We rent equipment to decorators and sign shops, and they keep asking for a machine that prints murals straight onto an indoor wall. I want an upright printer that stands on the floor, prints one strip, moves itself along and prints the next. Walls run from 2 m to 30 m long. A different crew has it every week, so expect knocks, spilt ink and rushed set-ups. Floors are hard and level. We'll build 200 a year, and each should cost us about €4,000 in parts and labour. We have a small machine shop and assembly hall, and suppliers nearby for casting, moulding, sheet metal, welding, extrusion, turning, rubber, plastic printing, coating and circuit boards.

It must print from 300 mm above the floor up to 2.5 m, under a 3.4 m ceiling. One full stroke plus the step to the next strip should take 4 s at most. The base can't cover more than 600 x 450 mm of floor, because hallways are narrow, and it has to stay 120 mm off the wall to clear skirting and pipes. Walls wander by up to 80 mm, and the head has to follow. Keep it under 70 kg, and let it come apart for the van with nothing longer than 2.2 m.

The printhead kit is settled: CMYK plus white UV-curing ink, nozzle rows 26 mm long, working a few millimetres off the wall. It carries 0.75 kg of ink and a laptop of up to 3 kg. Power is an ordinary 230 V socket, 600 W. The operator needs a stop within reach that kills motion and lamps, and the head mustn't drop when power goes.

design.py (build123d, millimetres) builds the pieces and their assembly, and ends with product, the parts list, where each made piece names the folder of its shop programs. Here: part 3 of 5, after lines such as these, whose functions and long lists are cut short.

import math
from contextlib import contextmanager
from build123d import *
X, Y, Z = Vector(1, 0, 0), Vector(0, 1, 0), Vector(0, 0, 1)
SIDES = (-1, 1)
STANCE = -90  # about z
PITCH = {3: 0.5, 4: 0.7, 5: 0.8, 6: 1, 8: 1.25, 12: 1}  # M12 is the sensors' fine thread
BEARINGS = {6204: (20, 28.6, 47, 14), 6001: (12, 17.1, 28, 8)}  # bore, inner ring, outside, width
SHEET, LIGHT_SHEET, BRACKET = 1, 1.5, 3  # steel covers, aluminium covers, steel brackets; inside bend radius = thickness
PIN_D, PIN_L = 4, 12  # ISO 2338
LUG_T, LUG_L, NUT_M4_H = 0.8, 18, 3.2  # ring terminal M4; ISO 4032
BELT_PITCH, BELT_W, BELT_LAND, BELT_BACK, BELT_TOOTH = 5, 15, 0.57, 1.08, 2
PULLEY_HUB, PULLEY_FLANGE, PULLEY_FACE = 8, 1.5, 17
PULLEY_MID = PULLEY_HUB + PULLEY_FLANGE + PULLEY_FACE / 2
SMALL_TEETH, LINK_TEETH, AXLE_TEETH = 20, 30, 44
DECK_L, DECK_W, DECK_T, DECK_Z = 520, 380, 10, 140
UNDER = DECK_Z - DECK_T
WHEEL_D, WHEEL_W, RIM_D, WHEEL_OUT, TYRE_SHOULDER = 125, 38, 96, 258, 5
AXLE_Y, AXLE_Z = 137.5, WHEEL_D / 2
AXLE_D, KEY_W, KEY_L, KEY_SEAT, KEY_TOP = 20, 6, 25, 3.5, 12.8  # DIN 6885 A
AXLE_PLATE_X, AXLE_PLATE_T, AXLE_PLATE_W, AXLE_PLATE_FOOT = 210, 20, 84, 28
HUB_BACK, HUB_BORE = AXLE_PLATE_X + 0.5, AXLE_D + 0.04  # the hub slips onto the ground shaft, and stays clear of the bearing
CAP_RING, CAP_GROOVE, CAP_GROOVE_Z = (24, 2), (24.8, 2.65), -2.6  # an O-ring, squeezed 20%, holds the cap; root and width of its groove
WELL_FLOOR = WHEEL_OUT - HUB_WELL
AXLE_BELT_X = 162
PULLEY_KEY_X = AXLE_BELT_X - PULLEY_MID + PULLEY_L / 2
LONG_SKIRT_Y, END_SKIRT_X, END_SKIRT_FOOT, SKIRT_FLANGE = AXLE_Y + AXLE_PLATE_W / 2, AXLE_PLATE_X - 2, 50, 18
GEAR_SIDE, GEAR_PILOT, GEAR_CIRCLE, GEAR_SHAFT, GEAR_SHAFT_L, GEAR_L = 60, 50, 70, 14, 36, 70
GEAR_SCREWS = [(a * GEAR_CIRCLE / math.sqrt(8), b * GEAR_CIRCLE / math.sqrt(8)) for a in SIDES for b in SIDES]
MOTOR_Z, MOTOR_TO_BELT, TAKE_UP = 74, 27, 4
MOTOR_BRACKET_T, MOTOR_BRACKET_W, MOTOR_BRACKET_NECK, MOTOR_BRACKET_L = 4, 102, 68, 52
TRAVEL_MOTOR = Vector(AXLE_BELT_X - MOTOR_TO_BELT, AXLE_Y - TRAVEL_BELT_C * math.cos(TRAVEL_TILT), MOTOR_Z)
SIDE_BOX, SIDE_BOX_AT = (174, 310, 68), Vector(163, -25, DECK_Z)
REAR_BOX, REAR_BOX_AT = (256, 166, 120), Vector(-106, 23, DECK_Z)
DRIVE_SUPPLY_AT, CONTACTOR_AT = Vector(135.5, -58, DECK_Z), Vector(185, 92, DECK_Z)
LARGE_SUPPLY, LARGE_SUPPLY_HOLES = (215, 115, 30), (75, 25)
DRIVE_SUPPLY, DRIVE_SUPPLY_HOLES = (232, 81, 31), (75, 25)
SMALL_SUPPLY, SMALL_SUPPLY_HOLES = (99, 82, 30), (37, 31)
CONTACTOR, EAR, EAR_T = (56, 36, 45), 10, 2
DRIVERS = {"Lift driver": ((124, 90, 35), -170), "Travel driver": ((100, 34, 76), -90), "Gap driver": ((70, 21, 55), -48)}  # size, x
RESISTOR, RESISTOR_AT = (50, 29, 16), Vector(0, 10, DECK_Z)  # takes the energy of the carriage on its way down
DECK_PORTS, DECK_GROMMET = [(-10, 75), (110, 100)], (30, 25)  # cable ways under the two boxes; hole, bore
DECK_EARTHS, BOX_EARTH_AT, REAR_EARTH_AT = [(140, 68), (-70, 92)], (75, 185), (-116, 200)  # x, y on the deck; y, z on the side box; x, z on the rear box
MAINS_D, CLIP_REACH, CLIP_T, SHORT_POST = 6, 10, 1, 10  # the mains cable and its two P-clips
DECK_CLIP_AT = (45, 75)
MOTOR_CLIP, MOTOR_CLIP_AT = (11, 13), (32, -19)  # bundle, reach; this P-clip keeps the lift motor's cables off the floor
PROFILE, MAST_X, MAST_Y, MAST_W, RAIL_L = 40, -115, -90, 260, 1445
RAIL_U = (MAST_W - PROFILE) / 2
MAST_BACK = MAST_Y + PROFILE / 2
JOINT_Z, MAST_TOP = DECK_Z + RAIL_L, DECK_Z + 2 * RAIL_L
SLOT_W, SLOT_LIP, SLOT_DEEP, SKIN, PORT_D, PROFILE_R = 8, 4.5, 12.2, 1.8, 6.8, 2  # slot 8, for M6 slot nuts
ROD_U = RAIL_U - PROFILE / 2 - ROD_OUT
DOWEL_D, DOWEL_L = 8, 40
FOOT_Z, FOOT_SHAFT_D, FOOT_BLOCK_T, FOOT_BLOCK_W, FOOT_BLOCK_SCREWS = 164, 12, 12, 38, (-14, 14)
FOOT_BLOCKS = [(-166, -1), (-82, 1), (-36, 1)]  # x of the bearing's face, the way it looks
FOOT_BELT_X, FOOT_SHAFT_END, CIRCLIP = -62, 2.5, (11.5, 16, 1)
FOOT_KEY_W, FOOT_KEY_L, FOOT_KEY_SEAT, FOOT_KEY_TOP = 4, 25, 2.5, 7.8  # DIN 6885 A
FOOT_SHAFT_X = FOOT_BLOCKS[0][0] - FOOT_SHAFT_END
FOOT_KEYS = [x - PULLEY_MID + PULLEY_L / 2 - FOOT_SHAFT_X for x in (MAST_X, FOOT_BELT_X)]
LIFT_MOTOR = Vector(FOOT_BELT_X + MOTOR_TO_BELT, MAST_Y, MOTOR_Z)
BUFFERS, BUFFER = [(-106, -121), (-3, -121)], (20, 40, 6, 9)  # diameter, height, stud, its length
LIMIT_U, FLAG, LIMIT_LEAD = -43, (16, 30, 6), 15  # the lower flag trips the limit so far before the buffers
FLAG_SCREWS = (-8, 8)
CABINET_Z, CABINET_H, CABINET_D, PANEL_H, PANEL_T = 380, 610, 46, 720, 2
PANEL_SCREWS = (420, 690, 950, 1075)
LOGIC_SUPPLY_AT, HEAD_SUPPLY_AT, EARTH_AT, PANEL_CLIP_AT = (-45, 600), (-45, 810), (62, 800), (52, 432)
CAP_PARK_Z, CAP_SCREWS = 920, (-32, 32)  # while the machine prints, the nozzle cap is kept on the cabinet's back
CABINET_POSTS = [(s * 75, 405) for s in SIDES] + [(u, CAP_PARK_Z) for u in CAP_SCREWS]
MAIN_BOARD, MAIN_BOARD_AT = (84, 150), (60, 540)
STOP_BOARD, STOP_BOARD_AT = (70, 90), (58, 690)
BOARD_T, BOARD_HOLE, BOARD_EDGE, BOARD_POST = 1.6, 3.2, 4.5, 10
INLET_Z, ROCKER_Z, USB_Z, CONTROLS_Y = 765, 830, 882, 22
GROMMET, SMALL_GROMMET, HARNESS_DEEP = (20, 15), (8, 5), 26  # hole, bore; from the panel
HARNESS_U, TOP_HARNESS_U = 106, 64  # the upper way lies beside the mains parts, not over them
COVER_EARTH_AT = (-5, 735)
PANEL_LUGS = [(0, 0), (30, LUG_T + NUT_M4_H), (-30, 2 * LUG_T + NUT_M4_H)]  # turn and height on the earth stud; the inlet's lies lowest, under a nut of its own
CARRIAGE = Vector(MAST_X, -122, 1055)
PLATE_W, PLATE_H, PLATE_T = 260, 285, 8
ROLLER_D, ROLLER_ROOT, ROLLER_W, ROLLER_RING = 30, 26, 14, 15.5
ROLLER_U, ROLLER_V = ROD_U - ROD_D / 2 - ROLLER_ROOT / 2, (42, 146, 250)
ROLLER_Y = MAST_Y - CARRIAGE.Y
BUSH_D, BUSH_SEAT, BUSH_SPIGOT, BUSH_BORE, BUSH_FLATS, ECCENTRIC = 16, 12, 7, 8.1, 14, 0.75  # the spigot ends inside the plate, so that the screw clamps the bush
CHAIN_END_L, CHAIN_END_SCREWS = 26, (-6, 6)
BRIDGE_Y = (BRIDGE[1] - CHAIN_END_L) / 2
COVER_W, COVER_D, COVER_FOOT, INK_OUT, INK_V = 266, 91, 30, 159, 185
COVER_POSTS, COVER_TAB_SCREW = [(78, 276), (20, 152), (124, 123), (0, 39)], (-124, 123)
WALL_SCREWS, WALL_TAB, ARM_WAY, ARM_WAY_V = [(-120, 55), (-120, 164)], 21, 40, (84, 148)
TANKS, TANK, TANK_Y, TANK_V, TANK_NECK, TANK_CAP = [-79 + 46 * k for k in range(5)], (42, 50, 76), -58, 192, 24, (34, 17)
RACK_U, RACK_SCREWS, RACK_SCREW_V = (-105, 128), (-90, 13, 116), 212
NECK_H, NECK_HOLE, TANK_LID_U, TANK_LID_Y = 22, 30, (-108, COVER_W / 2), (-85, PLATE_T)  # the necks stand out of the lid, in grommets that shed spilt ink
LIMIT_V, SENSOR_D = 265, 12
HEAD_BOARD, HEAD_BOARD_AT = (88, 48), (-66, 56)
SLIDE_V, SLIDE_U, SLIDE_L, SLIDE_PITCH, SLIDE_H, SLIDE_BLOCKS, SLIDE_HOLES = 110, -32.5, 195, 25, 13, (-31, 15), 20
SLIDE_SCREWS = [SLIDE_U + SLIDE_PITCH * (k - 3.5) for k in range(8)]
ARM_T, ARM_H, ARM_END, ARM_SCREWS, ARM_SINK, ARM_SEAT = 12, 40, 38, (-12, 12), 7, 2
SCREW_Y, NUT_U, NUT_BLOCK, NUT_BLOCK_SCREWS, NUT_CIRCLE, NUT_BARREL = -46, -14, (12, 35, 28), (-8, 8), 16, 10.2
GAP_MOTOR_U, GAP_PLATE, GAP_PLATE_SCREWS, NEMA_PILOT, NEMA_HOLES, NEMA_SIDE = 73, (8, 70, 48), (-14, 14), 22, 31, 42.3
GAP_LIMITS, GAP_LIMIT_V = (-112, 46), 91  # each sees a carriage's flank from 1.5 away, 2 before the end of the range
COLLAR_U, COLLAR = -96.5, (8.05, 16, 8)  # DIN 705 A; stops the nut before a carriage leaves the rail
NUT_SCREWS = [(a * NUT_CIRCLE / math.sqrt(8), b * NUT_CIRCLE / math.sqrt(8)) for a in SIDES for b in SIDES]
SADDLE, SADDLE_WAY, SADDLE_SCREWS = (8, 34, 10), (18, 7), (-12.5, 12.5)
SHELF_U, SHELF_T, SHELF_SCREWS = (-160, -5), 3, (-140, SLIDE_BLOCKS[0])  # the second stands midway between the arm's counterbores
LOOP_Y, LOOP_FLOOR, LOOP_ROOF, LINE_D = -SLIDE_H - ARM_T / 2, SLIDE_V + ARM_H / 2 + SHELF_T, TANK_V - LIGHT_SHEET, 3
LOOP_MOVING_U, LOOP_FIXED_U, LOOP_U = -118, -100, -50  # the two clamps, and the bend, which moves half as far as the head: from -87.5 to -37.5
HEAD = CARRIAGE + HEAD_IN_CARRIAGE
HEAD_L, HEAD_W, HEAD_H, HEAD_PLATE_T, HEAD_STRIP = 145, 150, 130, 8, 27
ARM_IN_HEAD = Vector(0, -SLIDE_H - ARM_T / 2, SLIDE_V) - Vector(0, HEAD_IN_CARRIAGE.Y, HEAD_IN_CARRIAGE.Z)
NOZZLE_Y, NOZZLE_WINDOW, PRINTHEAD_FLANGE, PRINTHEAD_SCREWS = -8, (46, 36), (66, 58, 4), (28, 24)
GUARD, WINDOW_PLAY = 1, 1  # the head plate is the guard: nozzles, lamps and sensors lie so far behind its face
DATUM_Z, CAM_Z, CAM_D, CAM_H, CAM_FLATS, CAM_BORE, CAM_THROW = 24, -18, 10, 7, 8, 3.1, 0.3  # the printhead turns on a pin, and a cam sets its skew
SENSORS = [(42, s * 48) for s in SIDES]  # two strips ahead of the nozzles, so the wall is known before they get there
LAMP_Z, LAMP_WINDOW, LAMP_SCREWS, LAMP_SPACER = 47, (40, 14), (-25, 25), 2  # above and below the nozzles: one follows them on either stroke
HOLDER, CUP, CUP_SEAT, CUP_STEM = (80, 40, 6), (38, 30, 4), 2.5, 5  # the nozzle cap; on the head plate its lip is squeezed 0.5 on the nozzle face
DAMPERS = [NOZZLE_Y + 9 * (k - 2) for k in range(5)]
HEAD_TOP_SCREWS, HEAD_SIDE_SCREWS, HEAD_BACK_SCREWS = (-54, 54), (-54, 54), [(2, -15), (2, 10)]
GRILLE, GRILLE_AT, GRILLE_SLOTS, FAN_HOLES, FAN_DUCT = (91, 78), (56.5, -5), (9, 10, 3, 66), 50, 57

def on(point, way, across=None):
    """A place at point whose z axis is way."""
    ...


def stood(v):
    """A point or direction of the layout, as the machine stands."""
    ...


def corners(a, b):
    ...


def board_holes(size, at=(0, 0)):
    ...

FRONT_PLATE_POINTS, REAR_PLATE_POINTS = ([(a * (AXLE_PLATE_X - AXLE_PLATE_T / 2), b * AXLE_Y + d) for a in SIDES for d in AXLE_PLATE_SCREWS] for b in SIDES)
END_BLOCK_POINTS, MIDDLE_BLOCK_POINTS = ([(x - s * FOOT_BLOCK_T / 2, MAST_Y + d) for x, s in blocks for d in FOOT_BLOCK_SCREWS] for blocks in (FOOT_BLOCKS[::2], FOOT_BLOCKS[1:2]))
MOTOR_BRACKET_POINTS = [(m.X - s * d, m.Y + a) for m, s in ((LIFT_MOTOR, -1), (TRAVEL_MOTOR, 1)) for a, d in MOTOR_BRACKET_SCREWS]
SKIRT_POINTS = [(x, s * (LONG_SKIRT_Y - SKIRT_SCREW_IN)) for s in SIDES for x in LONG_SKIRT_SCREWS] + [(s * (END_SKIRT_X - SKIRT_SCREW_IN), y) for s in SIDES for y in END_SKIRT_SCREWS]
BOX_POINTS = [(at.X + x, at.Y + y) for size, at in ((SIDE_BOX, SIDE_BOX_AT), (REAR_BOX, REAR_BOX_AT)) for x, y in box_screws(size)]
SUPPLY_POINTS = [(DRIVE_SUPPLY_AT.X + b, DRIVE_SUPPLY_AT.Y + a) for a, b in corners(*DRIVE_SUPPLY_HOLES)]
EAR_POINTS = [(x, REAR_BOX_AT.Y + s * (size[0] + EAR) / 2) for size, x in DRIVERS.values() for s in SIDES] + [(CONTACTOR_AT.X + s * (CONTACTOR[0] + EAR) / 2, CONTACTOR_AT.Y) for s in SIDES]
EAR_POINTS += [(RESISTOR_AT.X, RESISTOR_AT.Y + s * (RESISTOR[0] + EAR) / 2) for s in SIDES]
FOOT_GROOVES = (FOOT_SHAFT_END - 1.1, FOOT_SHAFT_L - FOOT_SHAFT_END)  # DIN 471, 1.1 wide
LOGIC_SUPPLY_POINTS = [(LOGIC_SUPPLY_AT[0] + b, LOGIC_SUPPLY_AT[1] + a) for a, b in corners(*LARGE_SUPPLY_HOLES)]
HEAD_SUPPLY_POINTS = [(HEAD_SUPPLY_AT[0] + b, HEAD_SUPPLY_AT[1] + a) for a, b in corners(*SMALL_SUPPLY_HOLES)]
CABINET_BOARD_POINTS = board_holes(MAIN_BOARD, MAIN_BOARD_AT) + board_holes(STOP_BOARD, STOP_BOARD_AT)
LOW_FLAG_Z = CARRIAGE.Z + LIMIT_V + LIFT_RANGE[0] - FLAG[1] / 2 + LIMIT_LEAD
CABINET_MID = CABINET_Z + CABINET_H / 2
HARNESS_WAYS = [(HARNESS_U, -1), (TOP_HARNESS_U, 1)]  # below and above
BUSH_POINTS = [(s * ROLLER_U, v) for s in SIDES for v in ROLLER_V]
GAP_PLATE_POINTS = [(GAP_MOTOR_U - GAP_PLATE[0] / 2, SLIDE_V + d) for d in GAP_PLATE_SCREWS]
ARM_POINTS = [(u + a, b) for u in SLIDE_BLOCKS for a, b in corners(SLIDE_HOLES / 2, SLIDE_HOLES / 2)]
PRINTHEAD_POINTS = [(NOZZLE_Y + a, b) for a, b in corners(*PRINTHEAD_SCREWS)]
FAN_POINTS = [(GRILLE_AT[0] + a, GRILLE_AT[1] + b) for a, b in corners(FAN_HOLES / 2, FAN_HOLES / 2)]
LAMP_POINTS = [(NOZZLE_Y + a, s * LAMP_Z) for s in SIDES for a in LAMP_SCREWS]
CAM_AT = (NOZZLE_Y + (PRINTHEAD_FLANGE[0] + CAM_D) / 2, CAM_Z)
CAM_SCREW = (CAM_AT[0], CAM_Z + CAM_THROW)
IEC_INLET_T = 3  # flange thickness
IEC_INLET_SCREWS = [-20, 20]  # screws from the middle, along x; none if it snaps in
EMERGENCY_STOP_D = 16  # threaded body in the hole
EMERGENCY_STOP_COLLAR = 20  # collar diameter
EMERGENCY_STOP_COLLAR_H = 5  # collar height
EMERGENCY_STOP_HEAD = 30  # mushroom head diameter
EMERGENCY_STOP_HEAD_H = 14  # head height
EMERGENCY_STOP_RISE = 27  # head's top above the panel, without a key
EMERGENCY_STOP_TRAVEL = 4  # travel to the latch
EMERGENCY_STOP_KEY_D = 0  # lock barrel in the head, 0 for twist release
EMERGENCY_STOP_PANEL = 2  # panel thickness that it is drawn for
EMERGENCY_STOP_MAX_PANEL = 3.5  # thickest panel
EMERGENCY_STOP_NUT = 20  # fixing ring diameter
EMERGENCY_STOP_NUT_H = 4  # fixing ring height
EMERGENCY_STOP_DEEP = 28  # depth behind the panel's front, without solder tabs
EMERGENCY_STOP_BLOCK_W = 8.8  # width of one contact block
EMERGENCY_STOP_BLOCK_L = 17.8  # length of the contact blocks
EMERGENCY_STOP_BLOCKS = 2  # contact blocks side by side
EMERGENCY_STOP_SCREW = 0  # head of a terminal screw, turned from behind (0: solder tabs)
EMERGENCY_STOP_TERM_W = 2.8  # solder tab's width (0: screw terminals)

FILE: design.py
EMERGENCY_STOP_TERM_T = 0.5  # solder tab's thickness
EMERGENCY_STOP_TERM_L = 6  # solder tab's length


def make_emergency_stop_body():
    with BuildPart() as body:
        Cylinder(EMERGENCY_STOP_COLLAR / 2, EMERGENCY_STOP_COLLAR_H, align=(Align.CENTER, Align.CENTER, Align.MIN))
        fillet(body.edges().group_by(Axis.Z)[-1], 1.2)
        Cylinder(EMERGENCY_STOP_D / 2, EMERGENCY_STOP_MAX_PANEL + EMERGENCY_STOP_NUT_H + 2, rotation=(180, 0, 0), align=(Align.CENTER, Align.CENTER, Align.MIN))
        with Locations((0, 0, EMERGENCY_STOP_COLLAR_H)):
            Cylinder(0.41 * EMERGENCY_STOP_D + 0.15, 2 * EMERGENCY_STOP_TRAVEL + 2, mode=Mode.SUBTRACT)  # the head's stem slides here
    return body.part


def make_emergency_stop_head():
    with BuildPart() as head:
        with Locations((0, 0, EMERGENCY_STOP_RISE - EMERGENCY_STOP_HEAD_H / 2)):
            Cylinder(EMERGENCY_STOP_HEAD / 2, EMERGENCY_STOP_HEAD_H)
        fillet(head.edges().group_by(Axis.Z)[-1], 0.5 * EMERGENCY_STOP_HEAD_H)
        fillet(head.edges().group_by(Axis.Z)[0], 1.5)
        with Locations((0, 0, EMERGENCY_STOP_COLLAR_H - 0.8)):
            Cylinder(0.41 * EMERGENCY_STOP_D, EMERGENCY_STOP_RISE - EMERGENCY_STOP_COLLAR_H - 2, align=(Align.CENTER, Align.CENTER, Align.MIN))
        if EMERGENCY_STOP_KEY_D:
            with Locations((0, 0, EMERGENCY_STOP_RISE - 1)):
                Cylinder(EMERGENCY_STOP_KEY_D / 2, 5, align=(Align.CENTER, Align.CENTER, Align.MIN))
            with Locations((0, 0, EMERGENCY_STOP_RISE + 4)):
                Box(2, 0.55 * EMERGENCY_STOP_KEY_D, 6, mode=Mode.SUBTRACT)  # keyway
        else:
            with BuildSketch(Plane.XY.offset(EMERGENCY_STOP_RISE)):  # arrows that show the way to turn
                for a in (0, 120, 240):
                    SlotArc(CenterArc((0, 0), 0.19 * EMERGENCY_STOP_HEAD, a, 60), 0.035 * EMERGENCY_STOP_HEAD)
                    with Locations(Location((0.19 * EMERGENCY_STOP_HEAD * math.cos(math.radians(a)), 0.19 * EMERGENCY_STOP_HEAD * math.sin(math.radians(a)), 0), (0, 0, a + 30))):
                        RegularPolygon(0.07 * EMERGENCY_STOP_HEAD, 3)
            extrude(amount=-0.7, mode=Mode.SUBTRACT)
    return head.part


def make_emergency_stop_nut():
    with BuildPart() as nut:
        with Locations((0, 0, -EMERGENCY_STOP_PANEL - EMERGENCY_STOP_NUT_H / 2)):
            Cylinder(EMERGENCY_STOP_NUT / 2, EMERGENCY_STOP_NUT_H)
            with PolarLocations(EMERGENCY_STOP_NUT / 2, 12):
                Cylinder(0.05 * EMERGENCY_STOP_NUT, EMERGENCY_STOP_NUT_H, mode=Mode.SUBTRACT)
            Cylinder(EMERGENCY_STOP_D / 2, EMERGENCY_STOP_NUT_H, mode=Mode.SUBTRACT)
    return nut.part


def make_emergency_stop_contacts():
    top = -EMERGENCY_STOP_MAX_PANEL - EMERGENCY_STOP_NUT_H - 2
    with BuildPart() as contacts:
        with Locations((0, 0, top - 3)):
            Box(EMERGENCY_STOP_COLLAR, EMERGENCY_STOP_COLLAR, 6)  # coupling on the body's end
        fillet(contacts.edges().filter_by(Axis.Z), 2)
        with Locations((0, 0, (top - 6 - EMERGENCY_STOP_DEEP) / 2)):
            with GridLocations(EMERGENCY_STOP_BLOCK_W, 0, EMERGENCY_STOP_BLOCKS, 1):
                Box(EMERGENCY_STOP_BLOCK_W - 0.3, EMERGENCY_STOP_BLOCK_L, EMERGENCY_STOP_DEEP + top - 6)
        if EMERGENCY_STOP_SCREW:
            with GridLocations(EMERGENCY_STOP_BLOCK_W, EMERGENCY_STOP_BLOCK_L, EMERGENCY_STOP_BLOCKS, 2):
                with Locations((0, 0, 8 - EMERGENCY_STOP_DEEP)):
                    Box(4.5, 12, 4.5, mode=Mode.SUBTRACT)  # the wire goes in at the block's end
            with GridLocations(EMERGENCY_STOP_BLOCK_W, EMERGENCY_STOP_BLOCK_L - 10, EMERGENCY_STOP_BLOCKS, 2):
                with Locations((0, 0, -EMERGENCY_STOP_DEEP)):
                    Cylinder(EMERGENCY_STOP_SCREW / 2 + 0.5, 6, mode=Mode.SUBTRACT)
                with Locations((0, 0, 2.2 - EMERGENCY_STOP_DEEP)):
                    Cylinder(EMERGENCY_STOP_SCREW / 2, 2.4)  # terminal screw, sunk
                with Locations((0, 0, 1 - EMERGENCY_STOP_DEEP)):
                    Box(EMERGENCY_STOP_SCREW, 1, 1.6, mode=Mode.SUBTRACT)
        else:
            with Locations((0, 0, -EMERGENCY_STOP_DEEP - EMERGENCY_STOP_TERM_L / 2)):
                with GridLocations(EMERGENCY_STOP_BLOCK_W, EMERGENCY_STOP_BLOCK_L - 1.6 * EMERGENCY_STOP_TERM_W, EMERGENCY_STOP_BLOCKS, 2):
                    Box(EMERGENCY_STOP_TERM_W, EMERGENCY_STOP_TERM_T, EMERGENCY_STOP_TERM_L)
    return contacts.part


# ================================================================ the list of pieces
def made(name, material, finish):
    return {"folder": name.lower().replace(" ", "_"), "material": material, "finish": finish}


def bought(name, material, finish, grams, *threads, **words):
    return {"bought": name, "material": material, "finish": finish, "grams": grams, **({"threads": list(threads)} if threads else {}), **words}


def thread(d, start, way, length, male=False, pitch=None):
    return {"male": male, "d": d, "pitch": pitch or PITCH[d], "from": list(start), "to": list(Vector(start) + way * length)}


def pulley_entry(teeth, bore, hub, grams):
    return bought(f"timing pulley HTD 5M, {teeth} teeth, 15 mm belt, bore {bore}, keyway", "aluminium 6061", "aluminium", grams, thread(4, (bore / 2, 0, PULLEY_HUB / 2), X, (hub - bore) / 2))


def supply_entry(name, pitch, size, grams):
    return bought(name, "aluminium", "aluminium", grams, *[thread(size, (a, b, 0), Z, 5) for a, b in corners(*pitch)])


PLATE, SOFT_ALLOY, STEEL_SHEET, STEEL = "aluminium 6061-T6", "aluminium 5052-H32", "steel DC01", "mild steel S235"
BLACK, GLOSS_BLACK, BRIGHT, ZINC = "#1b1b1d paint", "#141415 paint", "aluminium", "zinc steel"
MADE = {
    (PLATE, BRIGHT): ["Deck", "Axle plate", "Wheel hub", "Foot block", "Foot plate", "Joint plate", "Tie plate", "Crown plate", "Top plate", "Tray mount", "Belt pad", "Belt clamp", "Slide arm", "Nut block",
                      "Gap motor plate", "Head plate", "Laser block", "Idler hanger", "Loop shelf", "Cap holder"],
    (PLATE, GLOSS_BLACK): ["Carriage plate", "Knuckle", "Tray link", "Tray bearer"],
    (PLATE, "#f08c1e paint"): ["Hub cap"],
    ("aluminium 6063-T6", GLOSS_BLACK): ["Rail", "Brace"],
    (SOFT_ALLOY, BLACK): ["Cabinet panel", "Head pan", "Tank lid"],
    (SOFT_ALLOY, BRIGHT): ["Head shell", "Tank rack"],
    (SOFT_ALLOY, "#77777a paint"): ["Grille"],
    (SOFT_ALLOY, "white paint"): ["Tray"],
    (STEEL_SHEET, BLACK): ["Long skirt", "End skirt", "Side box", "Rear box", "Cabinet cover", "Carriage cover", "End wall"],
    (STEEL, BLACK): ["Brace head", "Brace foot", "Stop bracket"],
    (STEEL, ZINC): ["Motor bracket", "Limit flag"],
    ("hardened shaft steel", "ground steel"): ["Axle", "Foot shaft", "Guide rod"],
    ("stainless steel 303", "stainless steel"): ["Idler shaft", "Roller bush", "Eccentric bush", "Skew cam"],
    ("rubber NR", "black rubber"): ["Tyre"],
    ("FR4", "green"): ["Stop board"],
    ("FR4", "black"): ["Key board"],
}
LIFT_UNIT = "servo motor 48 V 400 W, 1.27 N m, 3000 rpm, with 24 V spring brake, 17-bit multi-turn absolute encoder with its backup cell, and planetary gearbox 5:1"
TRAVEL_UNIT = "closed-loop stepper motor 57 mm, 1.2 N m, 4 A, with encoder and planetary gearbox 5:1"
GAP_UNIT = "stepper motor 42 mm, 1.7 A, 0.4 N m, with an integral two-start lead screw Tr8 x 4 P2 and its flange nut"
SLIDE_UNIT = "profile rail miniature 12, 195 long, with two long carriages"
ROLLER_UNIT = "grooved track roller 8 x 30 x 14 for an 8 mm rod, acetal on a sealed ball bearing"
IDLER_UNIT = "idler pulley HTD 5M, 20 teeth, on two sealed ball bearings, bore 12"
LAPTOP_UNIT = "laptop computer 14 inch, 8 cores, 8 GB, 120 GB, with its own battery"
ROCKER_UNIT = "lit rocker switch 31 x 25, cut-out 28.5 x 22, 2-pole, 16 A, 230 V"
STOP_UNIT = "emergency stop button 16 mm, 30 mm head, twist release, 2 NC"
CLIP_UNIT = "P-clip 10 mm, band 15 wide, rubber-lined steel, M6"
GEAR_THREADS = [thread(5, (a, b, 0), -Z, 10) for a, b in GEAR_SCREWS]
SENSOR_THREAD = thread(12, (0, 0, 0), -Z, 54, male=True)
PIECES = {name: made(name, *kind) for kind, names in MADE.items() for name in names} | {
    "Axle bearing outer": {"bought": "BEARING 6204"}, "Axle bearing inner": {"bought": "BEARING 6204"},
    "Foot bearing outer": {"bought": "BEARING 6001"}, "Foot bearing inner": {"bought": "BEARING 6001"},
    "Washer M8": {"bought": "ISO7089 M8"}, "Lock nut M8": {"bought": "ISO7040 M8"}, "Thin nut M8": {"bought": "ISO4035 M8"}, "Sensor nut": {"bought": "ISO4035 M12x1"},
    "Washer M6": {"bought": "ISO7089 M6"}, "Lock nut M3": {"bought": "ISO10511 M3"}, "Cap ring": {"bought": "ORING 24x2"}, "Post stud": {"bought": "STUD M4x10"},
    "Nut M3": {"bought": "ISO4032 M3"}, "Nut M4": {"bought": "ISO4032 M4"}, "Nut M6": {"bought": "ISO4032 M6"},
    "Clinch nut": {"bought": "CLINCH M4"}, "Earth stud": {"bought": "STUD M4x12"}, "Dowel": {"bought": "ISO2338 8x40"}, "Pin": {"bought": "ISO2338 4x12"},
    "Cabinet standoff": {"bought": "STANDOFF M3x10"}, "Key board standoff": {"bought": "STANDOFF M3x16", "finish": "blackened steel"}, "Signal lamp": {"bought": "LED 5", "finish": "white plastic"},
    "Wheel washer": bought("large washer ISO 7094, M6, 22 x 2", "mild steel", ZINC, 5.4),
    "Button screw M8x50": bought("flanged button head screw ISO 7380-2 M8 x 50, class 10.9", "steel, class 10.9", "blackened steel", 22, thread(8, (0, 0, 0), -Z, 50, male=True)),  # its flange spans the bush's seat
    "Thumb screw": bought("knurled thumb screw DIN 464 M4 x 12", "stainless steel", "stainless steel", 9, thread(4, (0, 0, 0), -Z, 12, male=True)),
    "Lamp spacer": bought("insulating spacer 3.2 x 7 x 2", "PA6-GF30", "black plastic", 0.1),
    "Mains clip": bought("P-clip 6 mm, band 10 wide, rubber-lined steel, M4", "mild steel", ZINC, 3),
    "Motor clip": bought("P-clip 11 mm, band 10 wide, rubber-lined steel, M4", "mild steel", ZINC, 4.5),
    "Stop clip": bought("P-clip 4 mm, band 10 wide, rubber-lined steel, M4", "mild steel", ZINC, 2.6),
    "Rail clip": bought(CLIP_UNIT, "zinc steel", ZINC, 9.3), "Rail clip liner": bought(CLIP_UNIT, "rubber", "black rubber", 1.5, flexible=True),
    "Cable tie": bought("cable tie 2.5 x 100, nylon, 80 N", "pa66", "black plastic", 0.3, flexible=True),
    "Short post": bought("hexagon standoff M4 x 10, male and female", "brass", "nickel", 3, thread(4, (0, 0, 0), -Z, 6, male=True), thread(4, (0, 0, SHORT_POST), -Z, 7)),
    "Key": bought("parallel key DIN 6885 A 6 x 6 x 25", "steel C45", "steel", 6.7),
    "Foot key": bought("parallel key DIN 6885 A 4 x 4 x 25", "steel C45", "steel", 3),
    "Collar": bought("shaft collar DIN 705 A, 8 x 16 x 8", "mild steel", ZINC, 9, thread(4, (4, 0, COLLAR[2] / 2), X, 4)),
    "Circlip": bought("external circlip DIN 471 12 x 1", "spring steel", "blackened steel", 0.6, flexible=True),
    "Slot nut": bought("T-slot nut for profile, slot 8, M6, drop-in with ball, steel", "mild steel", ZINC, 13.8, thread(6, (0, 0, 1.2), -Z, 7.6)),
    "Cabinet post": bought("hexagon standoff M4 x 45, female both ends", "brass", "nickel", 13, thread(4, (0, 0, 0), Z, 9), thread(4, (0, 0, 45), -Z, 9)),
    "Cover post": bought("hexagon standoff M4 x 90, male and female", "aluminium", BRIGHT, 10, thread(4, (0, 0, 0), -Z, 6, male=True), thread(4, (0, 0, 90), -Z, 9)),
    "Board post": bought("hexagon standoff M3 x 10, male and female", "brass", "brass", 2, thread(3, (0, 0, 0), -Z, 6, male=True), thread(3, (0, 0, 10), -Z, 7)),
    "Buffer": bought("rubber buffer 20 x 40 with an M6 stud", "rubber NR", "black rubber", 22, thread(6, (0, 0, 0), -Z, 9, male=True)),
    "Top buffer": bought("rubber buffer 15 x 30 with an M4 stud", "rubber NR", "black rubber", 9, thread(4, (0, 0, 0), -Z, 8, male=True)),
    "Grommet": bought("rubber grommet 20 x 15 x 1", "rubber", "black rubber", 1.2), "Small grommet": bought("rubber grommet 8 x 5 x 1", "rubber", "black rubber", 0.3),
    "Deck grommet": bought("rubber grommet 30 x 25 x 10", "rubber", "black rubber", 4),
    "Cabinet grommet": bought("slide-in rubber grommet 20 x 15 x 1, split, with a tongue for a 7 mm slit", "rubber", "black rubber", 2),
    "Neck grommet": bought("rubber grommet 30 x 24 x 1.5", "rubber EPDM", "black rubber", 2),
    "Foot pulley": pulley_entry(SMALL_TEETH, 12, 26, 39), "Motor pulley": pulley_entry(SMALL_TEETH, 14, 26, 36),
    "Link pulley": pulley_entry(LINK_TEETH, 20, 36, 82), "Axle pulley": pulley_entry(AXLE_TEETH, 20, 36, 190),
    "Idler": bought(IDLER_UNIT, "aluminium 6061", BRIGHT, 30), "Idler sleeve": bought(IDLER_UNIT, "bearing steel", "ground steel", 45),
    "Link belt": bought("timing belt HTD 5M, 15 wide, endless, 700 long", "rubber", "black rubber", 42, flexible=True),
    "Travel belt": bought("timing belt HTD 5M, 15 wide, endless, 400 long", "rubber", "black rubber", 24, flexible=True),
    "Foot belt": bought("timing belt HTD 5M, 15 wide, polyurethane with steel cords, endless, 280 long", "rubber", "black rubber", 17, flexible=True),
    "Lift belt": bought("timing belt HTD 5M, 15 wide, polyurethane with steel cords, 5740 long, its ends butted between the clamps", "rubber", "black rubber", 350, flexible=True),
    "Lift motor": bought(LIFT_UNIT, "aluminium", "black paint", 2600, *GEAR_THREADS), "Lift output": bought(LIFT_UNIT, "steel", "ground steel", 70),
    "Travel motor": bought(TRAVEL_UNIT, "aluminium", "black paint", 1750, *GEAR_THREADS), "Travel output": bought(TRAVEL_UNIT, "steel", "ground steel", 70),
    "Gap motor": bought(GAP_UNIT, "laminated steel", "black paint", 274, *[thread(3, (a, b, 0), -Z, 4.5) for a, b in corners(NEMA_HOLES / 2, NEMA_HOLES / 2)]),
    "Lead screw": bought(GAP_UNIT, "stainless steel 304", "rolled steel", 67, thread(8, (0, 0, 3), Z, 197, male=True, pitch=4)),  # two starts: 4 is the lead
    "Lead nut": bought(GAP_UNIT, "brass", "brass", 14, thread(8, (0, 0, -10), Z, 15, pitch=4)),
    "Slide rail": bought(SLIDE_UNIT, "bearing steel", "ground steel", 127),
    "Slide block": bought(SLIDE_UNIT, "bearing steel", "ground steel", 54, *[thread(3, (a, b, SLIDE_H), -Z, 3.5) for a, b in corners(SLIDE_HOLES / 2, SLIDE_HOLES / 2)]),
    "Roller": bought(ROLLER_UNIT, "acetal (POM)", "black plastic", 18), "Roller ring": bought(ROLLER_UNIT, "bearing steel", "ground steel", 12),
    "Fixed chain end": bought("fixed end bracket with strain relief, sold with its drag chain: 25 x 11 inside, bend radius 30, 1400 long", "PA6", "black plastic", 4),
    "Moving chain end": bought("drag chain end bracket with strain relief, moving end", "PA6", "black plastic", 5),
    "Drive supply": supply_entry("enclosed power supply 48 V 500 W, 10.4 A, input 90 to 264 V, 232 x 81 x 31", DRIVE_SUPPLY_HOLES, 4, 900),
    "Logic supply": supply_entry("enclosed power supply 24 V 200 W, 8.4 A, input 90 to 264 V, 215 x 115 x 30", LARGE_SUPPLY_HOLES, 4, 660),
    "Head supply": supply_entry("enclosed power supply 42 V 50 W, 1.2 A, input 90 to 264 V, 99 x 82 x 30", SMALL_SUPPLY_HOLES, 3, 230),
    "Lift driver": bought("servo driver 24 to 60 V DC, 15 A, 30 A peak, with a settable power limit, brake output and a chopper at 53 V", "aluminium", "black paint", 380),
    "Travel driver": bought("closed-loop stepper driver 24 to 80 V DC, 7.2 A, with a settable torque limit and ramp", "aluminium", "black paint", 280),
    "Gap driver": bought("stepper driver 20 to 60 V DC, 2.2 A", "aluminium", "black paint", 100),
    "Braking resistor": bought("wirewound resistor 10 ohm 50 W in an aluminium case", "aluminium", "aluminium", 45),
    "Contactor": bought("contactor 60 V DC 30 A, coil 24 V 2 W", "PA6", "grey plastic", 130),
    "Main board": bought("printer main board with FPGA, USB and fibre link, 24 V 10 W", "FR4", "green plastic", 110),
    "Head board": bought("printhead driver board with fibre link, 42 V 30 W, and five three-wire sensor inputs with a 24 V feed of their own", "FR4", "green plastic", 40),
    "Mains inlet": bought("appliance inlet C14 with fuse T8A, 10 A 250 V, 4.8 tabs", "pa6", "black plastic", 18),
    "Mains switch": bought(ROCKER_UNIT, "pa66", "black plastic", 11.2), "Mains rocker": bought(ROCKER_UNIT, "pc", "red plastic", 3.8),
    "Stop body": bought(STOP_UNIT, "pa6", "black plastic", 5, thread(16, (0, 0, -9.5), Z, 9, male=True, pitch=1)), "Stop head": bought(STOP_UNIT, "pa6", "red plastic", 6),
    "Stop nut": bought(STOP_UNIT, "pa6", "grey plastic", 1.5, thread(16, (0, 0, -5.9), Z, 3.9, pitch=1)), "Stop contacts": bought(STOP_UNIT, "pa6", "grey plastic", 5),
    "Stop disc": bought("self-adhesive yellow legend ring 45 x 0.5 for a 16 mm stop button", "ABS", "yellow plastic", 0.7),

    "USB socket": bought("USB type B panel socket, M16", "PA6", "black plastic", 10, thread(16, (0, 0, 0), -Z, 20, male=True, pitch=1)),
    "USB nut": bought("panel nut M16 x 1", "PA6", "black plastic", 1, thread(16, (0, 0, 0), Z, 3, pitch=1)),
    "Earth terminal": bought("ring terminal M4, 1.5 mm2", "copper", "tin", 1),
    "Lift limit": bought("inductive proximity switch M12, 4 mm, 24 V, normally closed", "brass", "nickel", 25, SENSOR_THREAD),
    "Gap limit": bought("flat inductive proximity switch 24 x 8 x 7, 2.5 mm, 24 V, normally closed", "PBT", "black plastic", 3),
    "Distance sensor": bought("laser distance sensor M12, 2 to 50 mm, 24 V, analogue", "stainless steel", "stainless steel", 28, SENSOR_THREAD),
    "Laser pointer": bought("red cross laser module 12 x 44, 5 V 1 mW", "brass", "black paint", 16),
    "Printhead": bought("piezo inkjet printhead, CMYK and white, 42 V, 1440 x 2880 dpi", "PPS", "dark grey plastic", 90),
    "Damper": bought("self-sealing ink damper with filter, for 3 mm tube", "PP", "white plastic", 7),  # opens only on suction, so the tanks above don't drain through the nozzles
    "UV lamp": bought("UV LED curing lamp 395 nm, 24 V 1.7 A, with heat sink, fan and a thermal cut-out at 60 C", "aluminium", "black paint", 115,
                      *[thread(3, (a, 0, HEAD_PLATE_T + LAMP_SPACER), Z, 8) for a in LAMP_SCREWS]),
    "Nozzle cap": bought("capping cup for the printhead, with a stoppered stem for a syringe", "rubber EPDM", "black rubber", 3),
    "Fan": bought("axial fan 60 x 60 x 15, 24 V 2 W", "PBT", "black plastic", 41),
    "Cable clamp": bought("saddle clamp for cables, two M3", "PA6", "black plastic", 2, *[thread(3, (0, y, 0), Z, 7) for y in SADDLE_SCREWS]),
    "Ink tank": bought("light-proof ink tank 130 ml with an amber sight face and a barbed bottom outlet", "HDPE", "black plastic", 25, thread(8, (0, 0, 0), -Z, 8, male=True), thread(20, (0, 0, TANK[2] + NECK_H), -Z, 12, pitch=1.5)),
    "Tank cap": bought("vented screw cap M20 for an ink tank", "PP", "black plastic", 8, thread(20, (0, 0, 0), -Z, 9, male=True, pitch=1.5)),
    "Laptop": bought(LAPTOP_UNIT, "ABS", "#28282b plastic", 1400), "Laptop screen": bought(LAPTOP_UNIT, "glass", "#8a5a9c plastic", 200),
}
PIECES["Carriage plate"]["threads"] = [thread(12, (LIMIT_U, LIMIT_V, 0), -Z, PLATE_T)]
PIECES["Head plate"]["threads"] = [thread(12, (a, b, 0), Z, HEAD_PLATE_T) for a, b in SENSORS]
SCREW_STANDARD = {"Cap": "ISO4762", "Button": "ISO7380", "Countersunk": "ISO10642", "Set": "ISO4026", "Hexagon": "ISO4017"}


# ================================================================ assembly, in its order
PLACES, BODIES, JOINS, STEPS = {}, {"base": []}, [], [[]]


def place(name, where, body):
    PLACES.setdefault(name, []).append(Rot(0, 0, STANCE) * where)
    BODIES.setdefault(body, []).append(copy := f"{name}-{len(PLACES[name])}")
    return copy


def step(copies, way, travel, **words):
    STEPS[-1].append({"put": copies, **({"from": stood(way), "travel": travel} if way else {}), **words})
    return copies


def put(name, places, way=None, travel=60, body="base", **words):
    """Copies of one piece go in from way."""
    return step([place(name, p, body) for p in (places if isinstance(places, list) else [places])], way, travel, **words)


def put_unit(parts, where, way=None, travel=60):
    """The parts of a bought unit, as (name, body), go in together."""
    return step([place(name, where, body) for name, body in parts], way, travel)


def screws(kind, d, length, points, way, body="base", bright=False):
    name = f"Bright {kind.lower()} screw M{d}x{length}" if bright else f"{kind} screw M{d}x{length}"
    PIECES.setdefault(name, {"bought": f"{SCREW_STANDARD[kind]} M{d}x{length}", **({"finish": ZINC} if bright else {})})
    return put(name, [on(p, way) for p in points], way, length + 1, body)


def join(copies, other, how):
    JOINS.extend([copy, other, how] for copy in copies)


@contextmanager
def group(name, way, travel):
    """What is built aside, and then goes in from way."""
    STEPS.append([])
    yield
    steps = STEPS.pop()
    STEPS[-1].append({"group": name, "steps": steps})
    step(["@" + name], way, travel)


def upright(point, way):
    return on(point, way, Z.cross(way))


def at_height(points, z):
    return [(x, y, z) for x, y in points]


def on_mast(points, behind=0):
    return [Vector(MAST_X + u, MAST_BACK + behind, z) for u, z in points]


def on_carriage(points, y=0):
    return [CARRIAGE + (u, y, v) for u, v in points]


def on_head(points, x=0):
    return [HEAD + (x, y, z) for y, z in points]


def both_rails(heights):
    return [(s * RAIL_U, z) for s in SIDES for z in heights]


def rail_nuts(heights):
    put("Slot nut", [on(p, Y, -Z) for p in on_mast(both_rails(heights), -SLOT_LIP)], Z, RAIL_L)


def fit_pulley(name, middle, way, seat, body, come=None, travel=60):
    """A keyed pulley whose hub looks against way, and the set screw that bears on its key at radius seat, with thread locker."""
    hub = Vector(middle) - way * PULLEY_MID
    pulley = put(name, on(hub, way, Z), come or way, travel, body)
    screws("Set", 4, 5, [hub + way * (PULLEY_HUB / 2) + Z * (seat + 5)], Z, body)
    return pulley[0]


def fit_bearing(size, name, face, way, housing, body):
    outer, inner = put_unit([(f"{name} bearing outer", "base"), (f"{name} bearing inner", body)], on(face - way * BEARINGS[size][3], way), way, 20)
    join([outer], housing, "press")
    return inner


def fit_belt(name, first, second):
    """An endless belt is looped over its shaft while the bearings are still loose; the open lift belt is threaded."""
    towards = (Vector(second) - Vector(first)).normalized()
    return put(name, on(Vector(first) - X * (BELT_W / 2), X, towards), in_place="threaded")[0]


def build_foot_shaft():
    def fit_block(k, travel):
        x, s = FOOT_BLOCKS[k]
        with group(f"foot block {k + 1}", X * s, travel):
            housing = put("Foot block", upright((x, MAST_Y, FOOT_Z), X * s))[0]
            inner = fit_bearing(6001, "Foot", Vector(x, MAST_Y, FOOT_Z), X * s, housing, "foot shaft")
        join([inner], "Foot shaft-1", "press")  # a push fit on the h6 shaft, locked with retaining compound

    with group("foot shaft", Z, 60):
        put("Foot shaft", on((FOOT_SHAFT_X, MAST_Y, FOOT_Z), X, Z), body="foot shaft")
        fit_block(1, 70)
        seat = FOOT_SHAFT_D / 2 - FOOT_KEY_SEAT
        put("Foot key", [Pos(FOOT_SHAFT_X + z, MAST_Y, FOOT_Z + seat) for z in FOOT_KEYS], Z, 10, "foot shaft")
        for x, come in ((MAST_X, -X), (FOOT_BELT_X, X)):
            fit_pulley("Foot pulley", (x, MAST_Y, FOOT_Z), X, seat + FOOT_KEY_W, "foot shaft", come, 70)
        for k, z in ((0, FOOT_GROOVES[0] + 0.1), (2, FOOT_GROOVES[1])):
            fit_block(k, 20)
            join(put("Circlip", on((FOOT_SHAFT_X + z, MAST_Y, FOOT_Z), X), X * FOOT_BLOCKS[k][1], 5, "foot shaft"), "Foot shaft-1", "snap")
    fit_belt("Foot belt", (FOOT_BELT_X, MAST_Y, MOTOR_Z), (FOOT_BELT_X, MAST_Y, FOOT_Z))
    screws("Countersunk", 4, 20, at_height(END_BLOCK_POINTS, UNDER), -Z)
    screws("Button", 4, 20, at_height(MIDDLE_BLOCK_POINTS, UNDER), -Z)
    put("Buffer", [Pos(x, y, DECK_Z) for x, y in BUFFERS], Z, 12)


def build_rails(level):
    """The rods are laid into their seats from the side, and a jig holds them while the epoxy sets, with both halves of the mast pinned together."""
    for s in SIDES:
        x, end, way = MAST_X + s * RAIL_U, MAST_TOP if level else DECK_Z, -Z if level else Z
        with group(f"{('lower', 'upper')[level]} rail {'near' if s > 0 else 'far'}", Z, 60):
            rail = put("Rail", on((x, MAST_Y, end), way, X * -s))[0]
            join(put("Guide rod", on((MAST_X + s * ROD_U, MAST_Y, end), way), X * -s, 15), rail, "glue")
            if not level:  # h8 slip fits: for a door or a crate the belt is unclamped, the braces and the splice are unscrewed, and the upper mast lifts off
                put("Dowel", Pos(x, MAST_Y, JOINT_Z - DOWEL_L / 2), Z, 25)
                put("Pin", Pos(MAST_X + s * ROD_U, MAST_Y, JOINT_Z - PIN_L / 2), Z, 10)


def build_axle(name, y):
    with group(name, -Z, 140):
        axle = put("Axle", on((0, y, AXLE_Z), X, Z), body=name)[0]
        seat = AXLE_Z + AXLE_D / 2 - KEY_SEAT
        for s, pulley in [(-1, "Link pulley")] + [(1, "Axle pulley")] * (y > 0):
            put("Key", Pos(s * PULLEY_KEY_X, y, seat), Z, 10, name)
            fit_pulley(pulley, (s * AXLE_BELT_X, y, AXLE_Z), X * s, seat + KEY_W - AXLE_Z, name, travel=110)
        for s in SIDES:
            out, face, side = X * s, Vector(s * AXLE_PLATE_X, y, AXLE_Z), "near" if s > 0 else "far"
            with group(f"{name} plate {side}", out, 60):
                inner = fit_bearing(6204, "Axle", face, out, put("Axle plate", upright(face, out))[0], name)
            join([inner], axle, "press")  # a push fit on the h6 shaft, locked with retaining compound
            wheel = name if s > 0 else name.replace("axle", "far wheel")
            with group(f"{name} wheel {side}", out, 45):
                hub = put("Wheel hub", on((s * HUB_BACK, y, AXLE_Z), out, Z), body=wheel)[0]
                join(put("Tyre", on((s * (WHEEL_OUT - WHEEL_W), y, AXLE_Z), out), out, 45, wheel), hub, "glue")  # a full glue line centres it
            put("Wheel washer", on((s * WELL_FLOOR, y, AXLE_Z), out), out, 15, name)
            screws("Button", 6, 16, [(s * (WELL_FLOOR + 2), y, AXLE_Z)], out, name)  # with thread locker
            with group(f"{name} cap {side}", out, 10):
                cap = put("Hub cap", on((s * WHEEL_OUT, y, AXLE_Z), out), body=wheel)[0]
                ring = put("Cap ring", on((s * (WHEEL_OUT + CAP_GROOVE_Z), y, AXLE_Z), out), -out, 10, wheel)
            for other in (cap, hub):
                join(ring, other, "press")  # the squeezed O-ring


def build_motor(name, face, way):
    body = f"{name.lower()} output"
    with group(f"{name.lower()} motor", -Z, 120):
        put("Motor bracket", on(face, Z, Z.cross(way)))
        put_unit([(f"{name} motor", "base"), (f"{name} output", body)], on(face, way, Z), -way, 45)
        screws("Button", 5, 12, [face + way * MOTOR_BRACKET_T + (0, a, b) for a, b in GEAR_SCREWS], way)
        fit_pulley("Motor pulley", face + way * MOTOR_TO_BELT, way, GEAR_SHAFT / 2 + 2, body)


def build_base():
    put("Drive supply", on(DRIVE_SUPPLY_AT, Z, Y), Z)
    screws("Countersunk", 4, 14, at_height(SUPPLY_POINTS, UNDER), -Z)
    build_motor("Lift", LIFT_MOTOR, -X)
    build_motor("Travel", TRAVEL_MOTOR, X)
    screws("Button", 5, 12, at_height(MOTOR_BRACKET_POINTS, UNDER - MOTOR_BRACKET_T), -Z)
    for name, y in (("front axle", -AXLE_Y), ("rear axle", AXLE_Y)):
        build_axle(name, y)
    fit_belt("Link belt", (-AXLE_BELT_X, -AXLE_Y, AXLE_Z), (-AXLE_BELT_X, AXLE_Y, AXLE_Z))
    fit_belt("Travel belt", TRAVEL_MOTOR + X * MOTOR_TO_BELT, (AXLE_BELT_X, AXLE_Y, AXLE_Z))
    screws("Countersunk", 6, 20, at_height(REAR_PLATE_POINTS, DECK_Z), Z)
    put("Washer M6", [Pos(p) for p in at_height(FRONT_PLATE_POINTS, DECK_Z)], Z, 10)
    screws("Button", 6, 20, at_height(FRONT_PLATE_POINTS, DECK_Z + 1.6), Z)
    join(put("Deck grommet", [Pos(p) for p in at_height(DECK_PORTS, DECK_Z)], Z, 20), "Deck-1", "snap")
    for s in SIDES:
        put("Long skirt", on((0, s * LONG_SKIRT_Y, UNDER), Z, X * -s), Y * s, 40)
    put("End skirt", [on((s * END_SKIRT_X, 0, UNDER), Z, Y * s) for s in SIDES], -Z, 110)
    screws("Button", 4, 6, at_height(SKIRT_POINTS, UNDER - SHEET), -Z)
    for name, (_, x) in DRIVERS.items():
        put(name, on((x, REAR_BOX_AT.Y, DECK_Z), Z, Y), Z)
    put("Contactor", Pos(CONTACTOR_AT), Z)
    put("Braking resistor", on(RESISTOR_AT, Z, Y), Z)
    screws("Button", 4, 10, at_height(EAR_POINTS, DECK_Z + EAR_T), Z)
    put("Earth terminal", [on(p, Z, -X) for p in at_height(DECK_EARTHS, DECK_Z)], Z, 10)
    screws("Button", 4, 8, at_height(DECK_EARTHS, DECK_Z + LUG_T), Z)
    put("Short post", on((*DECK_CLIP_AT, UNDER), -Z), -Z, 10)
    put("Mains clip", on((*DECK_CLIP_AT, UNDER - SHORT_POST), -Z, Y), -Z, 10)
    screws("Button", 4, 8, [(*DECK_CLIP_AT, UNDER - SHORT_POST - 2 * CLIP_T)], -Z)
    put("Motor clip", on((*MOTOR_CLIP_AT, UNDER), -Z, -Y), -Z, 10)
    screws("Button", 4, 8, [(*MOTOR_CLIP_AT, UNDER - 2 * CLIP_T)], -Z)
    with group("side box", Z, 80):
        box = put("Side box", Pos(SIDE_BOX_AT))[0]
        fit_earth(Vector(SIDE_BOX_AT.X - SIDE_BOX[0] / 2, *BOX_EARTH_AT), X, SHEET, -Z, box)
    with group("rear box", Z, 100):
        box = put("Rear box", Pos(REAR_BOX_AT))[0]
        fit_earth(Vector(REAR_EARTH_AT[0], REAR_BOX_AT.Y + REAR_BOX[1] / 2, REAR_EARTH_AT[1]), -Y, SHEET, -Z, box)
        join(put("Grommet", Pos(MAST_X + HARNESS_U, MAST_BACK + PANEL_T + HARNESS_DEEP, DECK_Z + REAR_BOX[2]), Z, 10), box, "snap")
    screws("Button", 4, 8, at_height(BOX_POINTS, DECK_Z + SHEET), Z)


def fit_earth(at, way, t, lead, sheet):
    join(put("Earth stud", on(at, way), -way, 14), sheet, "press")
    put("Earth terminal", on(at + way * t, way, lead), way, 14)
    put("Nut M4", on(at + way * (t + LUG_T), way), way, 14)


def build_cabinet():
    side = lambda z: Vector(MAST_X + MAST_W / 2, MAST_BACK + PANEL_T + CONTROLS_Y, z)
    with group("cabinet", Y, 60):
        panel = put("Cabinet panel", on(on_mast([(0, CABINET_Z)], PANEL_T)[0], -Y))[0]
        join(put("Cabinet standoff", [on(p, Y) for p in on_mast(CABINET_BOARD_POINTS)], -Y, 12), panel, "press")
        fit_earth(on_mast([EARTH_AT])[0], Y, PANEL_T, -Z, panel)
        for turn, height in PANEL_LUGS[1:]:
            put("Earth terminal", on(on_mast([EARTH_AT], PANEL_T + height)[0], Y, -Z.rotate(Axis.Y, turn)), Y, 14)
        put("Nut M4", on(on_mast([EARTH_AT], PANEL_T + PANEL_LUGS[-1][1] + LUG_T)[0], Y), Y, 14)
        put("Limit flag", on(on_mast([(LIMIT_U, LOW_FLAG_Z)])[0], -Y), -Y)
        screws("Button", 4, 8, on_mast([(LIMIT_U, LOW_FLAG_Z + d) for d in FLAG_SCREWS], PANEL_T), Y)
        join(put("Post stud", [on(p, Y) for p in on_mast(CABINET_POSTS + [PANEL_CLIP_AT])], -Y, 12), panel, "press")
        put("Mains clip", on(on_mast([PANEL_CLIP_AT], PANEL_T)[0], Y, Z), Y, 15)
        put("Nut M4", on(on_mast([PANEL_CLIP_AT], PANEL_T + 2 * CLIP_T)[0], Y), Y, 14)
        put("Cabinet post", [on(p, Y) for p in on_mast(CABINET_POSTS, PANEL_T)], Y)
        put("Logic supply", on(on_mast([LOGIC_SUPPLY_AT], PANEL_T)[0], Y, Z), Y)
        screws("Button", 4, 6, on_mast(LOGIC_SUPPLY_POINTS), -Y)
        put("Head supply", on(on_mast([HEAD_SUPPLY_AT], PANEL_T)[0], Y, -Z), Y)
        screws("Button", 3, 6, on_mast(HEAD_SUPPLY_POINTS), -Y)
        put("Main board", on(on_mast([MAIN_BOARD_AT], BOARD_POST)[0], Y), Y)
        put("Stop board", on(on_mast([STOP_BOARD_AT], BOARD_POST)[0], Y), Y)
        screws("Button", 3, 6, on_mast(CABINET_BOARD_POINTS, BOARD_POST + BOARD_T), Y)
    screws("Button", 6, 12, on_mast(both_rails(PANEL_SCREWS), PANEL_T), Y)
    with group("cabinet cover", Y, 60):
        cover = put("Cabinet cover", on(on_mast([(0, CABINET_MID)], PANEL_T)[0], Y))[0]
        fit_earth(on_mast([COVER_EARTH_AT], PANEL_T + CABINET_D)[0], -Y, SHEET, X, cover)
        put("Mains inlet", on(side(INLET_Z), X, Z), X, 40)
        screws("Countersunk", 3, 10, [side(INLET_Z + d) + X * (IEC_INLET_T + 0.1) for d in IEC_INLET_SCREWS], X, bright=True)
        put("Nut M3", [on(side(INLET_Z + d) - X * SHEET, -X) for d in IEC_INLET_SCREWS], -X, 10)
        join(put_unit([("Mains switch", "base"), ("Mains rocker", "base")], on(side(ROCKER_Z), X, Z), X, 40)[:1], cover, "snap")
        put("USB socket", on(side(USB_Z), X), X, 25)
        put("USB nut", on(side(USB_Z) - X * SHEET, -X), -X, 22)
        for u, s in HARNESS_WAYS:
            join(put("Cabinet grommet", on(on_mast([(u, CABINET_MID + s * CABINET_H / 2)], PANEL_T + HARNESS_DEEP)[0], Z * s, -Y), Z * s, 10), cover, "snap")
    back = PANEL_T + CABINET_D
    screws("Button", 4, 8, on_mast(CABINET_POSTS[:2], back), Y)
    put("Short post", [on(p, Y) for p in on_mast(CABINET_POSTS[2:], back)], Y, 10)
    with group("nozzle cap", Y, 20):
        parked = on(on_mast([(0, CAP_PARK_Z)], back + SHORT_POST)[0], Y)
        holder = put("Cap holder", parked)[0]
        join(put("Nozzle cap", parked, -Y, 20), holder, "glue")
    put("Thumb screw", [on(p, Y) for p in on_mast(CABINET_POSTS[2:], back + SHORT_POST + HOLDER[2])], Y, 15)


def build_head():
    with group("head plate", -X, 60):
        plate = put("Head plate", upright(HEAD, X), body="head")[0]
        join(put("Pin", on(on_head([(NOZZLE_Y, DATUM_Z)])[0], X), X, 12, "head"), plate, "press")
    screws("Countersunk", 4, 20, on_head([(ARM_IN_HEAD.Y, ARM_IN_HEAD.Z + d) for d in ARM_SCREWS]), -X, "head")
    put("Printhead", upright(on_head([(NOZZLE_Y, 0)])[0], X), X, 15, "head")
    put("Skew cam", on(on_head([CAM_AT], HEAD_PLATE_T)[0], X, Z), X, 15, "head")
    screws("Button", 3, 12, on_head([CAM_SCREW], HEAD_PLATE_T + CAM_H), X, "head")
    screws("Cap", 3, 10, on_head(PRINTHEAD_POINTS, HEAD_PLATE_T + PRINTHEAD_FLANGE[2]), X, "head")
    join(put("Damper", [upright(p, X) for p in on_head([(y, 0) for y in DAMPERS], 36)], X, 10, "head"), "Printhead-1", "press")  # pushed on by hand over their own rubber seals
    put("Lamp spacer", [on(p, X) for p in on_head(LAMP_POINTS, HEAD_PLATE_T)], X, 10, "head")  # keep the lamps' heat out of the plate
    put("UV lamp", [on(on_head([(NOZZLE_Y, s * LAMP_Z)])[0], X, Y * s) for s in SIDES], X, 15, "head")
    screws("Countersunk", 3, 16, on_head(LAMP_POINTS), -X, "head")
    put("Distance sensor", [on(p, -X) for p in on_head(SENSORS, GUARD)], X, 12, "head")
    put("Sensor nut", [on(p, X) for p in on_head(SENSORS, HEAD_PLATE_T)], X, 56, "head")
    with group("head shell", -Y, 160):
        put("Head shell", Pos(HEAD), body="head")
        put("Cable clamp", upright(on_head([(HEAD_BACK_SCREWS[0][0], sum(z for _, z in HEAD_BACK_SCREWS) / 2)], HEAD_L - LIGHT_SHEET)[0], -X), -X, 20, "head")
        screws("Button", 3, 6, on_head(HEAD_BACK_SCREWS, HEAD_L), X, "head")
    screws("Button", 3, 6, on_head([(y, HEAD_H / 2) for y in HEAD_TOP_SCREWS], HEAD_PLATE_T / 2), Z, "head")
    with group("head pan", -Z, 135):
        beside = lambda points, out: [HEAD + (x, -HEAD_W / 2 - out, z) for x, z in points]
        put("Head pan", Pos(HEAD), body="head")
        put("Grille", on(beside([GRILLE_AT], 0)[0], -Y), -Y, 20, "head")
        put("Fan", on(beside([GRILLE_AT], -LIGHT_SHEET)[0], Y), Y, 20, "head")
        screws("Button", 3, 25, beside(FAN_POINTS, LIGHT_SHEET), -Y, "head")
        put("Lock nut M3", [on(p, Y) for p in beside(FAN_POINTS, -LIGHT_SHEET - 15)], Y, 10, "head")
    for s in SIDES:
        screws("Button", 3, 6, on_head([(s * HEAD_W / 2, z) for z in HEAD_SIDE_SCREWS], HEAD_PLATE_T / 2), Y * s, "head")


ROLLERS = [CARRIAGE + (u, ROLLER_Y, v + ECCENTRIC * (u > 0)) for u, v in BUSH_POINTS]
SCREW_AXIS = CARRIAGE + (0, SCREW_Y, SLIDE_V)


def fit_saddle(u, v, way, t, body):
    """Clamps the loop to a plate of thickness t."""
    seat = CARRIAGE + (u, LOOP_Y, v)
    put("Cable clamp", on(seat, way), way, 15, body)
    screws("Button", 3, 8, [seat + Y * d - way * t for d in SADDLE_SCREWS], -way, body)


def build_carriage():
    car = "carriage"
    with group("carriage", Z, MAST_TOP - CARRIAGE.Z + 20):
        put("Carriage plate", on(CARRIAGE, -Y), body=car)
        for name, s in (("Roller bush", -1), ("Eccentric bush", 1)):
            put(name, [on(p, Y, Z) for p in on_carriage([(s * ROLLER_U, v) for v in ROLLER_V], PLATE_T)], Y, 12, car)
        put("Washer M8", [on(p - Y * ROLLER_Y, -Y) for p in ROLLERS], -Y, 10, car)
        screws("Button", 8, 50, [p - Y * (ROLLER_Y + 1.6) for p in ROLLERS], -Y, car)
        for k, p in enumerate(ROLLERS):
            step([place("Roller", on(p, Y), f"roller {k + 1}"), place("Roller ring", on(p - Y * (ROLLER_W / 2), Y), car)], Y, 30)
        put("Lock nut M8", [on(p + Y * (ROLLER_W / 2), Y) for p in ROLLERS], Y, 12, car)
        put("Lift limit", on(on_mast([(LIMIT_U, CARRIAGE.Z + LIMIT_V)], -FLAG[2] - 2)[0], Y), -Y, 50, car)
        put("Sensor nut", on(on_carriage([(LIMIT_U, LIMIT_V)])[0], -Y), -Y, 20, car)
        put("Slide rail", on(CARRIAGE + (SLIDE_U, 0, SLIDE_V), -Y), -Y, 20, car)
        screws("Cap", 3, 10, on_carriage([(u, SLIDE_V) for u in SLIDE_SCREWS], -3.5), -Y, car)
        put("Slide block", [on(p, -Y) for p in on_carriage([(u, SLIDE_V) for u in SLIDE_BLOCKS])], X, 130, "head")
        put("Gap limit", [on(p, -Y) for p in on_carriage([(u, GAP_LIMIT_V) for u in GAP_LIMITS])], -Y, 20, car)
        screws("Button", 3, 12, on_carriage([(u, GAP_LIMIT_V) for u in GAP_LIMITS], -7), -Y, car)
        with group("slide arm", -Y, 60):
            put("Slide arm", on(CARRIAGE + (0, -SLIDE_H, SLIDE_V), -Y), body="head")
            put("Nut block", on(SCREW_AXIS + X * NUT_U, X), -Y, 20, "head")
            screws("Countersunk", 4, 20, on_carriage([(NUT_U + NUT_BLOCK[0] / 2, SLIDE_V + d) for d in NUT_BLOCK_SCREWS], -SLIDE_H), Y, "head")
            put("Loop shelf", Pos(CARRIAGE + (0, LOOP_Y, LOOP_FLOOR - SHELF_T)), Z, 20, "head")
            screws("Countersunk", 3, 10, on_carriage([(u, LOOP_FLOOR) for u in SHELF_SCREWS], LOOP_Y), Z, "head")
            fit_saddle(LOOP_MOVING_U, LOOP_FLOOR, Z, SHELF_T, "head")
        screws("Cap", 3, 8, on_carriage([(u, SLIDE_V + v) for u, v in ARM_POINTS], ARM_SINK - SLIDE_H - ARM_T), -Y, "head")
        put("Lead nut", on(SCREW_AXIS + X * NUT_U, -X), -X, 15, "head")
        screws("Cap", 3, 10, [SCREW_AXIS + (NUT_U - 3.5, a, b) for a, b in NUT_SCREWS], -X, "head")
        with group("gap motor", X, 210):
            put("Gap motor plate", on(SCREW_AXIS + X * GAP_MOTOR_U, X), body=car)
            put_unit([("Gap motor", car), ("Lead screw", "lead screw")], on(SCREW_AXIS + X * GAP_MOTOR_U, -X, -Y), X, 210)
            screws("Button", 3, 12, [SCREW_AXIS + (GAP_MOTOR_U - GAP_PLATE[0], a, b) for a, b in corners(NEMA_HOLES / 2, NEMA_HOLES / 2)], -X, car)
        screws("Button", 4, 16, on_carriage(GAP_PLATE_POINTS, PLATE_T), Y, car)
        put("Collar", on(SCREW_AXIS + X * COLLAR_U, -X, -Y), -X, 35, "lead screw")
        screws("Set", 4, 5, [SCREW_AXIS + (COLLAR_U - COLLAR[2] / 2, -9, 0)], -Y, "lead screw")
        build_head()
        with group("end wall", -Y, 100):
            wall = put("End wall", Pos(CARRIAGE), body=car)[0]
            join(put("Clinch nut", on(on_carriage([COVER_TAB_SCREW], 2 * SHEET - COVER_D)[0], Y), Y, 5, car), wall, "press")
        screws("Button", 4, 8, on_carriage(WALL_SCREWS, -SHEET), -Y, car)
        posts = board_holes(HEAD_BOARD, HEAD_BOARD_AT)
        put("Board post", [on(p, -Y) for p in on_carriage(posts)], -Y, 10, car)
        put("Head board", on(on_carriage([HEAD_BOARD_AT], -BOARD_POST)[0], -Y), -Y, 100, car)
        screws("Button", 3, 6, on_carriage(posts, -BOARD_POST - BOARD_T), -Y, car)
        with group("tank rack", -Y, 60):
            put("Tank rack", Pos(CARRIAGE + Z * TANK_V), body=car)
            fit_saddle(LOOP_FIXED_U, LOOP_ROOF, -Z, LIGHT_SHEET, car)
        screws("Button", 4, 8, on_carriage([(u, RACK_SCREW_V) for u in RACK_SCREWS], -LIGHT_SHEET), -Y, car)
        put("Ink tank", [Pos(p) for p in on_carriage([(u, TANK_V) for u in TANKS], TANK_Y)], Z, 20, car)
        put("Thin nut M8", [on(p, -Z) for p in on_carriage([(u, TANK_V - LIGHT_SHEET) for u in TANKS], TANK_Y)], -Z, 14, car)
        with group("tank lid", Z, 30):
            lid = put("Tank lid", Pos(CARRIAGE + Z * PLATE_H), body=car)[0]
            join(put("Neck grommet", [Pos(p) for p in on_carriage([(u, PLATE_H + LIGHT_SHEET) for u in TANKS], TANK_Y)], Z, 10, car), lid, "snap")
        screws("Button", 3, 8, on_carriage([(u, PLATE_H + LIGHT_SHEET) for u in RACK_SCREWS], PLATE_T / 2), Z, car)
        put("Tank cap", [Pos(p) for p in on_carriage([(u, TANK_V + TANK[2] + NECK_H) for u in TANKS], TANK_Y)], Z, 15, car)


def fit_chain_end(name, seat, reach, travel, body):
    """The leads are tied once they lie slack in the middle of the chain."""
    end = put(name, on(seat, -Y), -Y, travel, body)[0]
    screws("Button", 4, 8, [seat + (d, -2, 0) for d in CHAIN_END_SCREWS], -Y, body)
    join(put("Cable tie", on(seat, -Y) * Pos(0, BRIDGE_Y, reach), body=body, in_place="tied"), end, "tie")
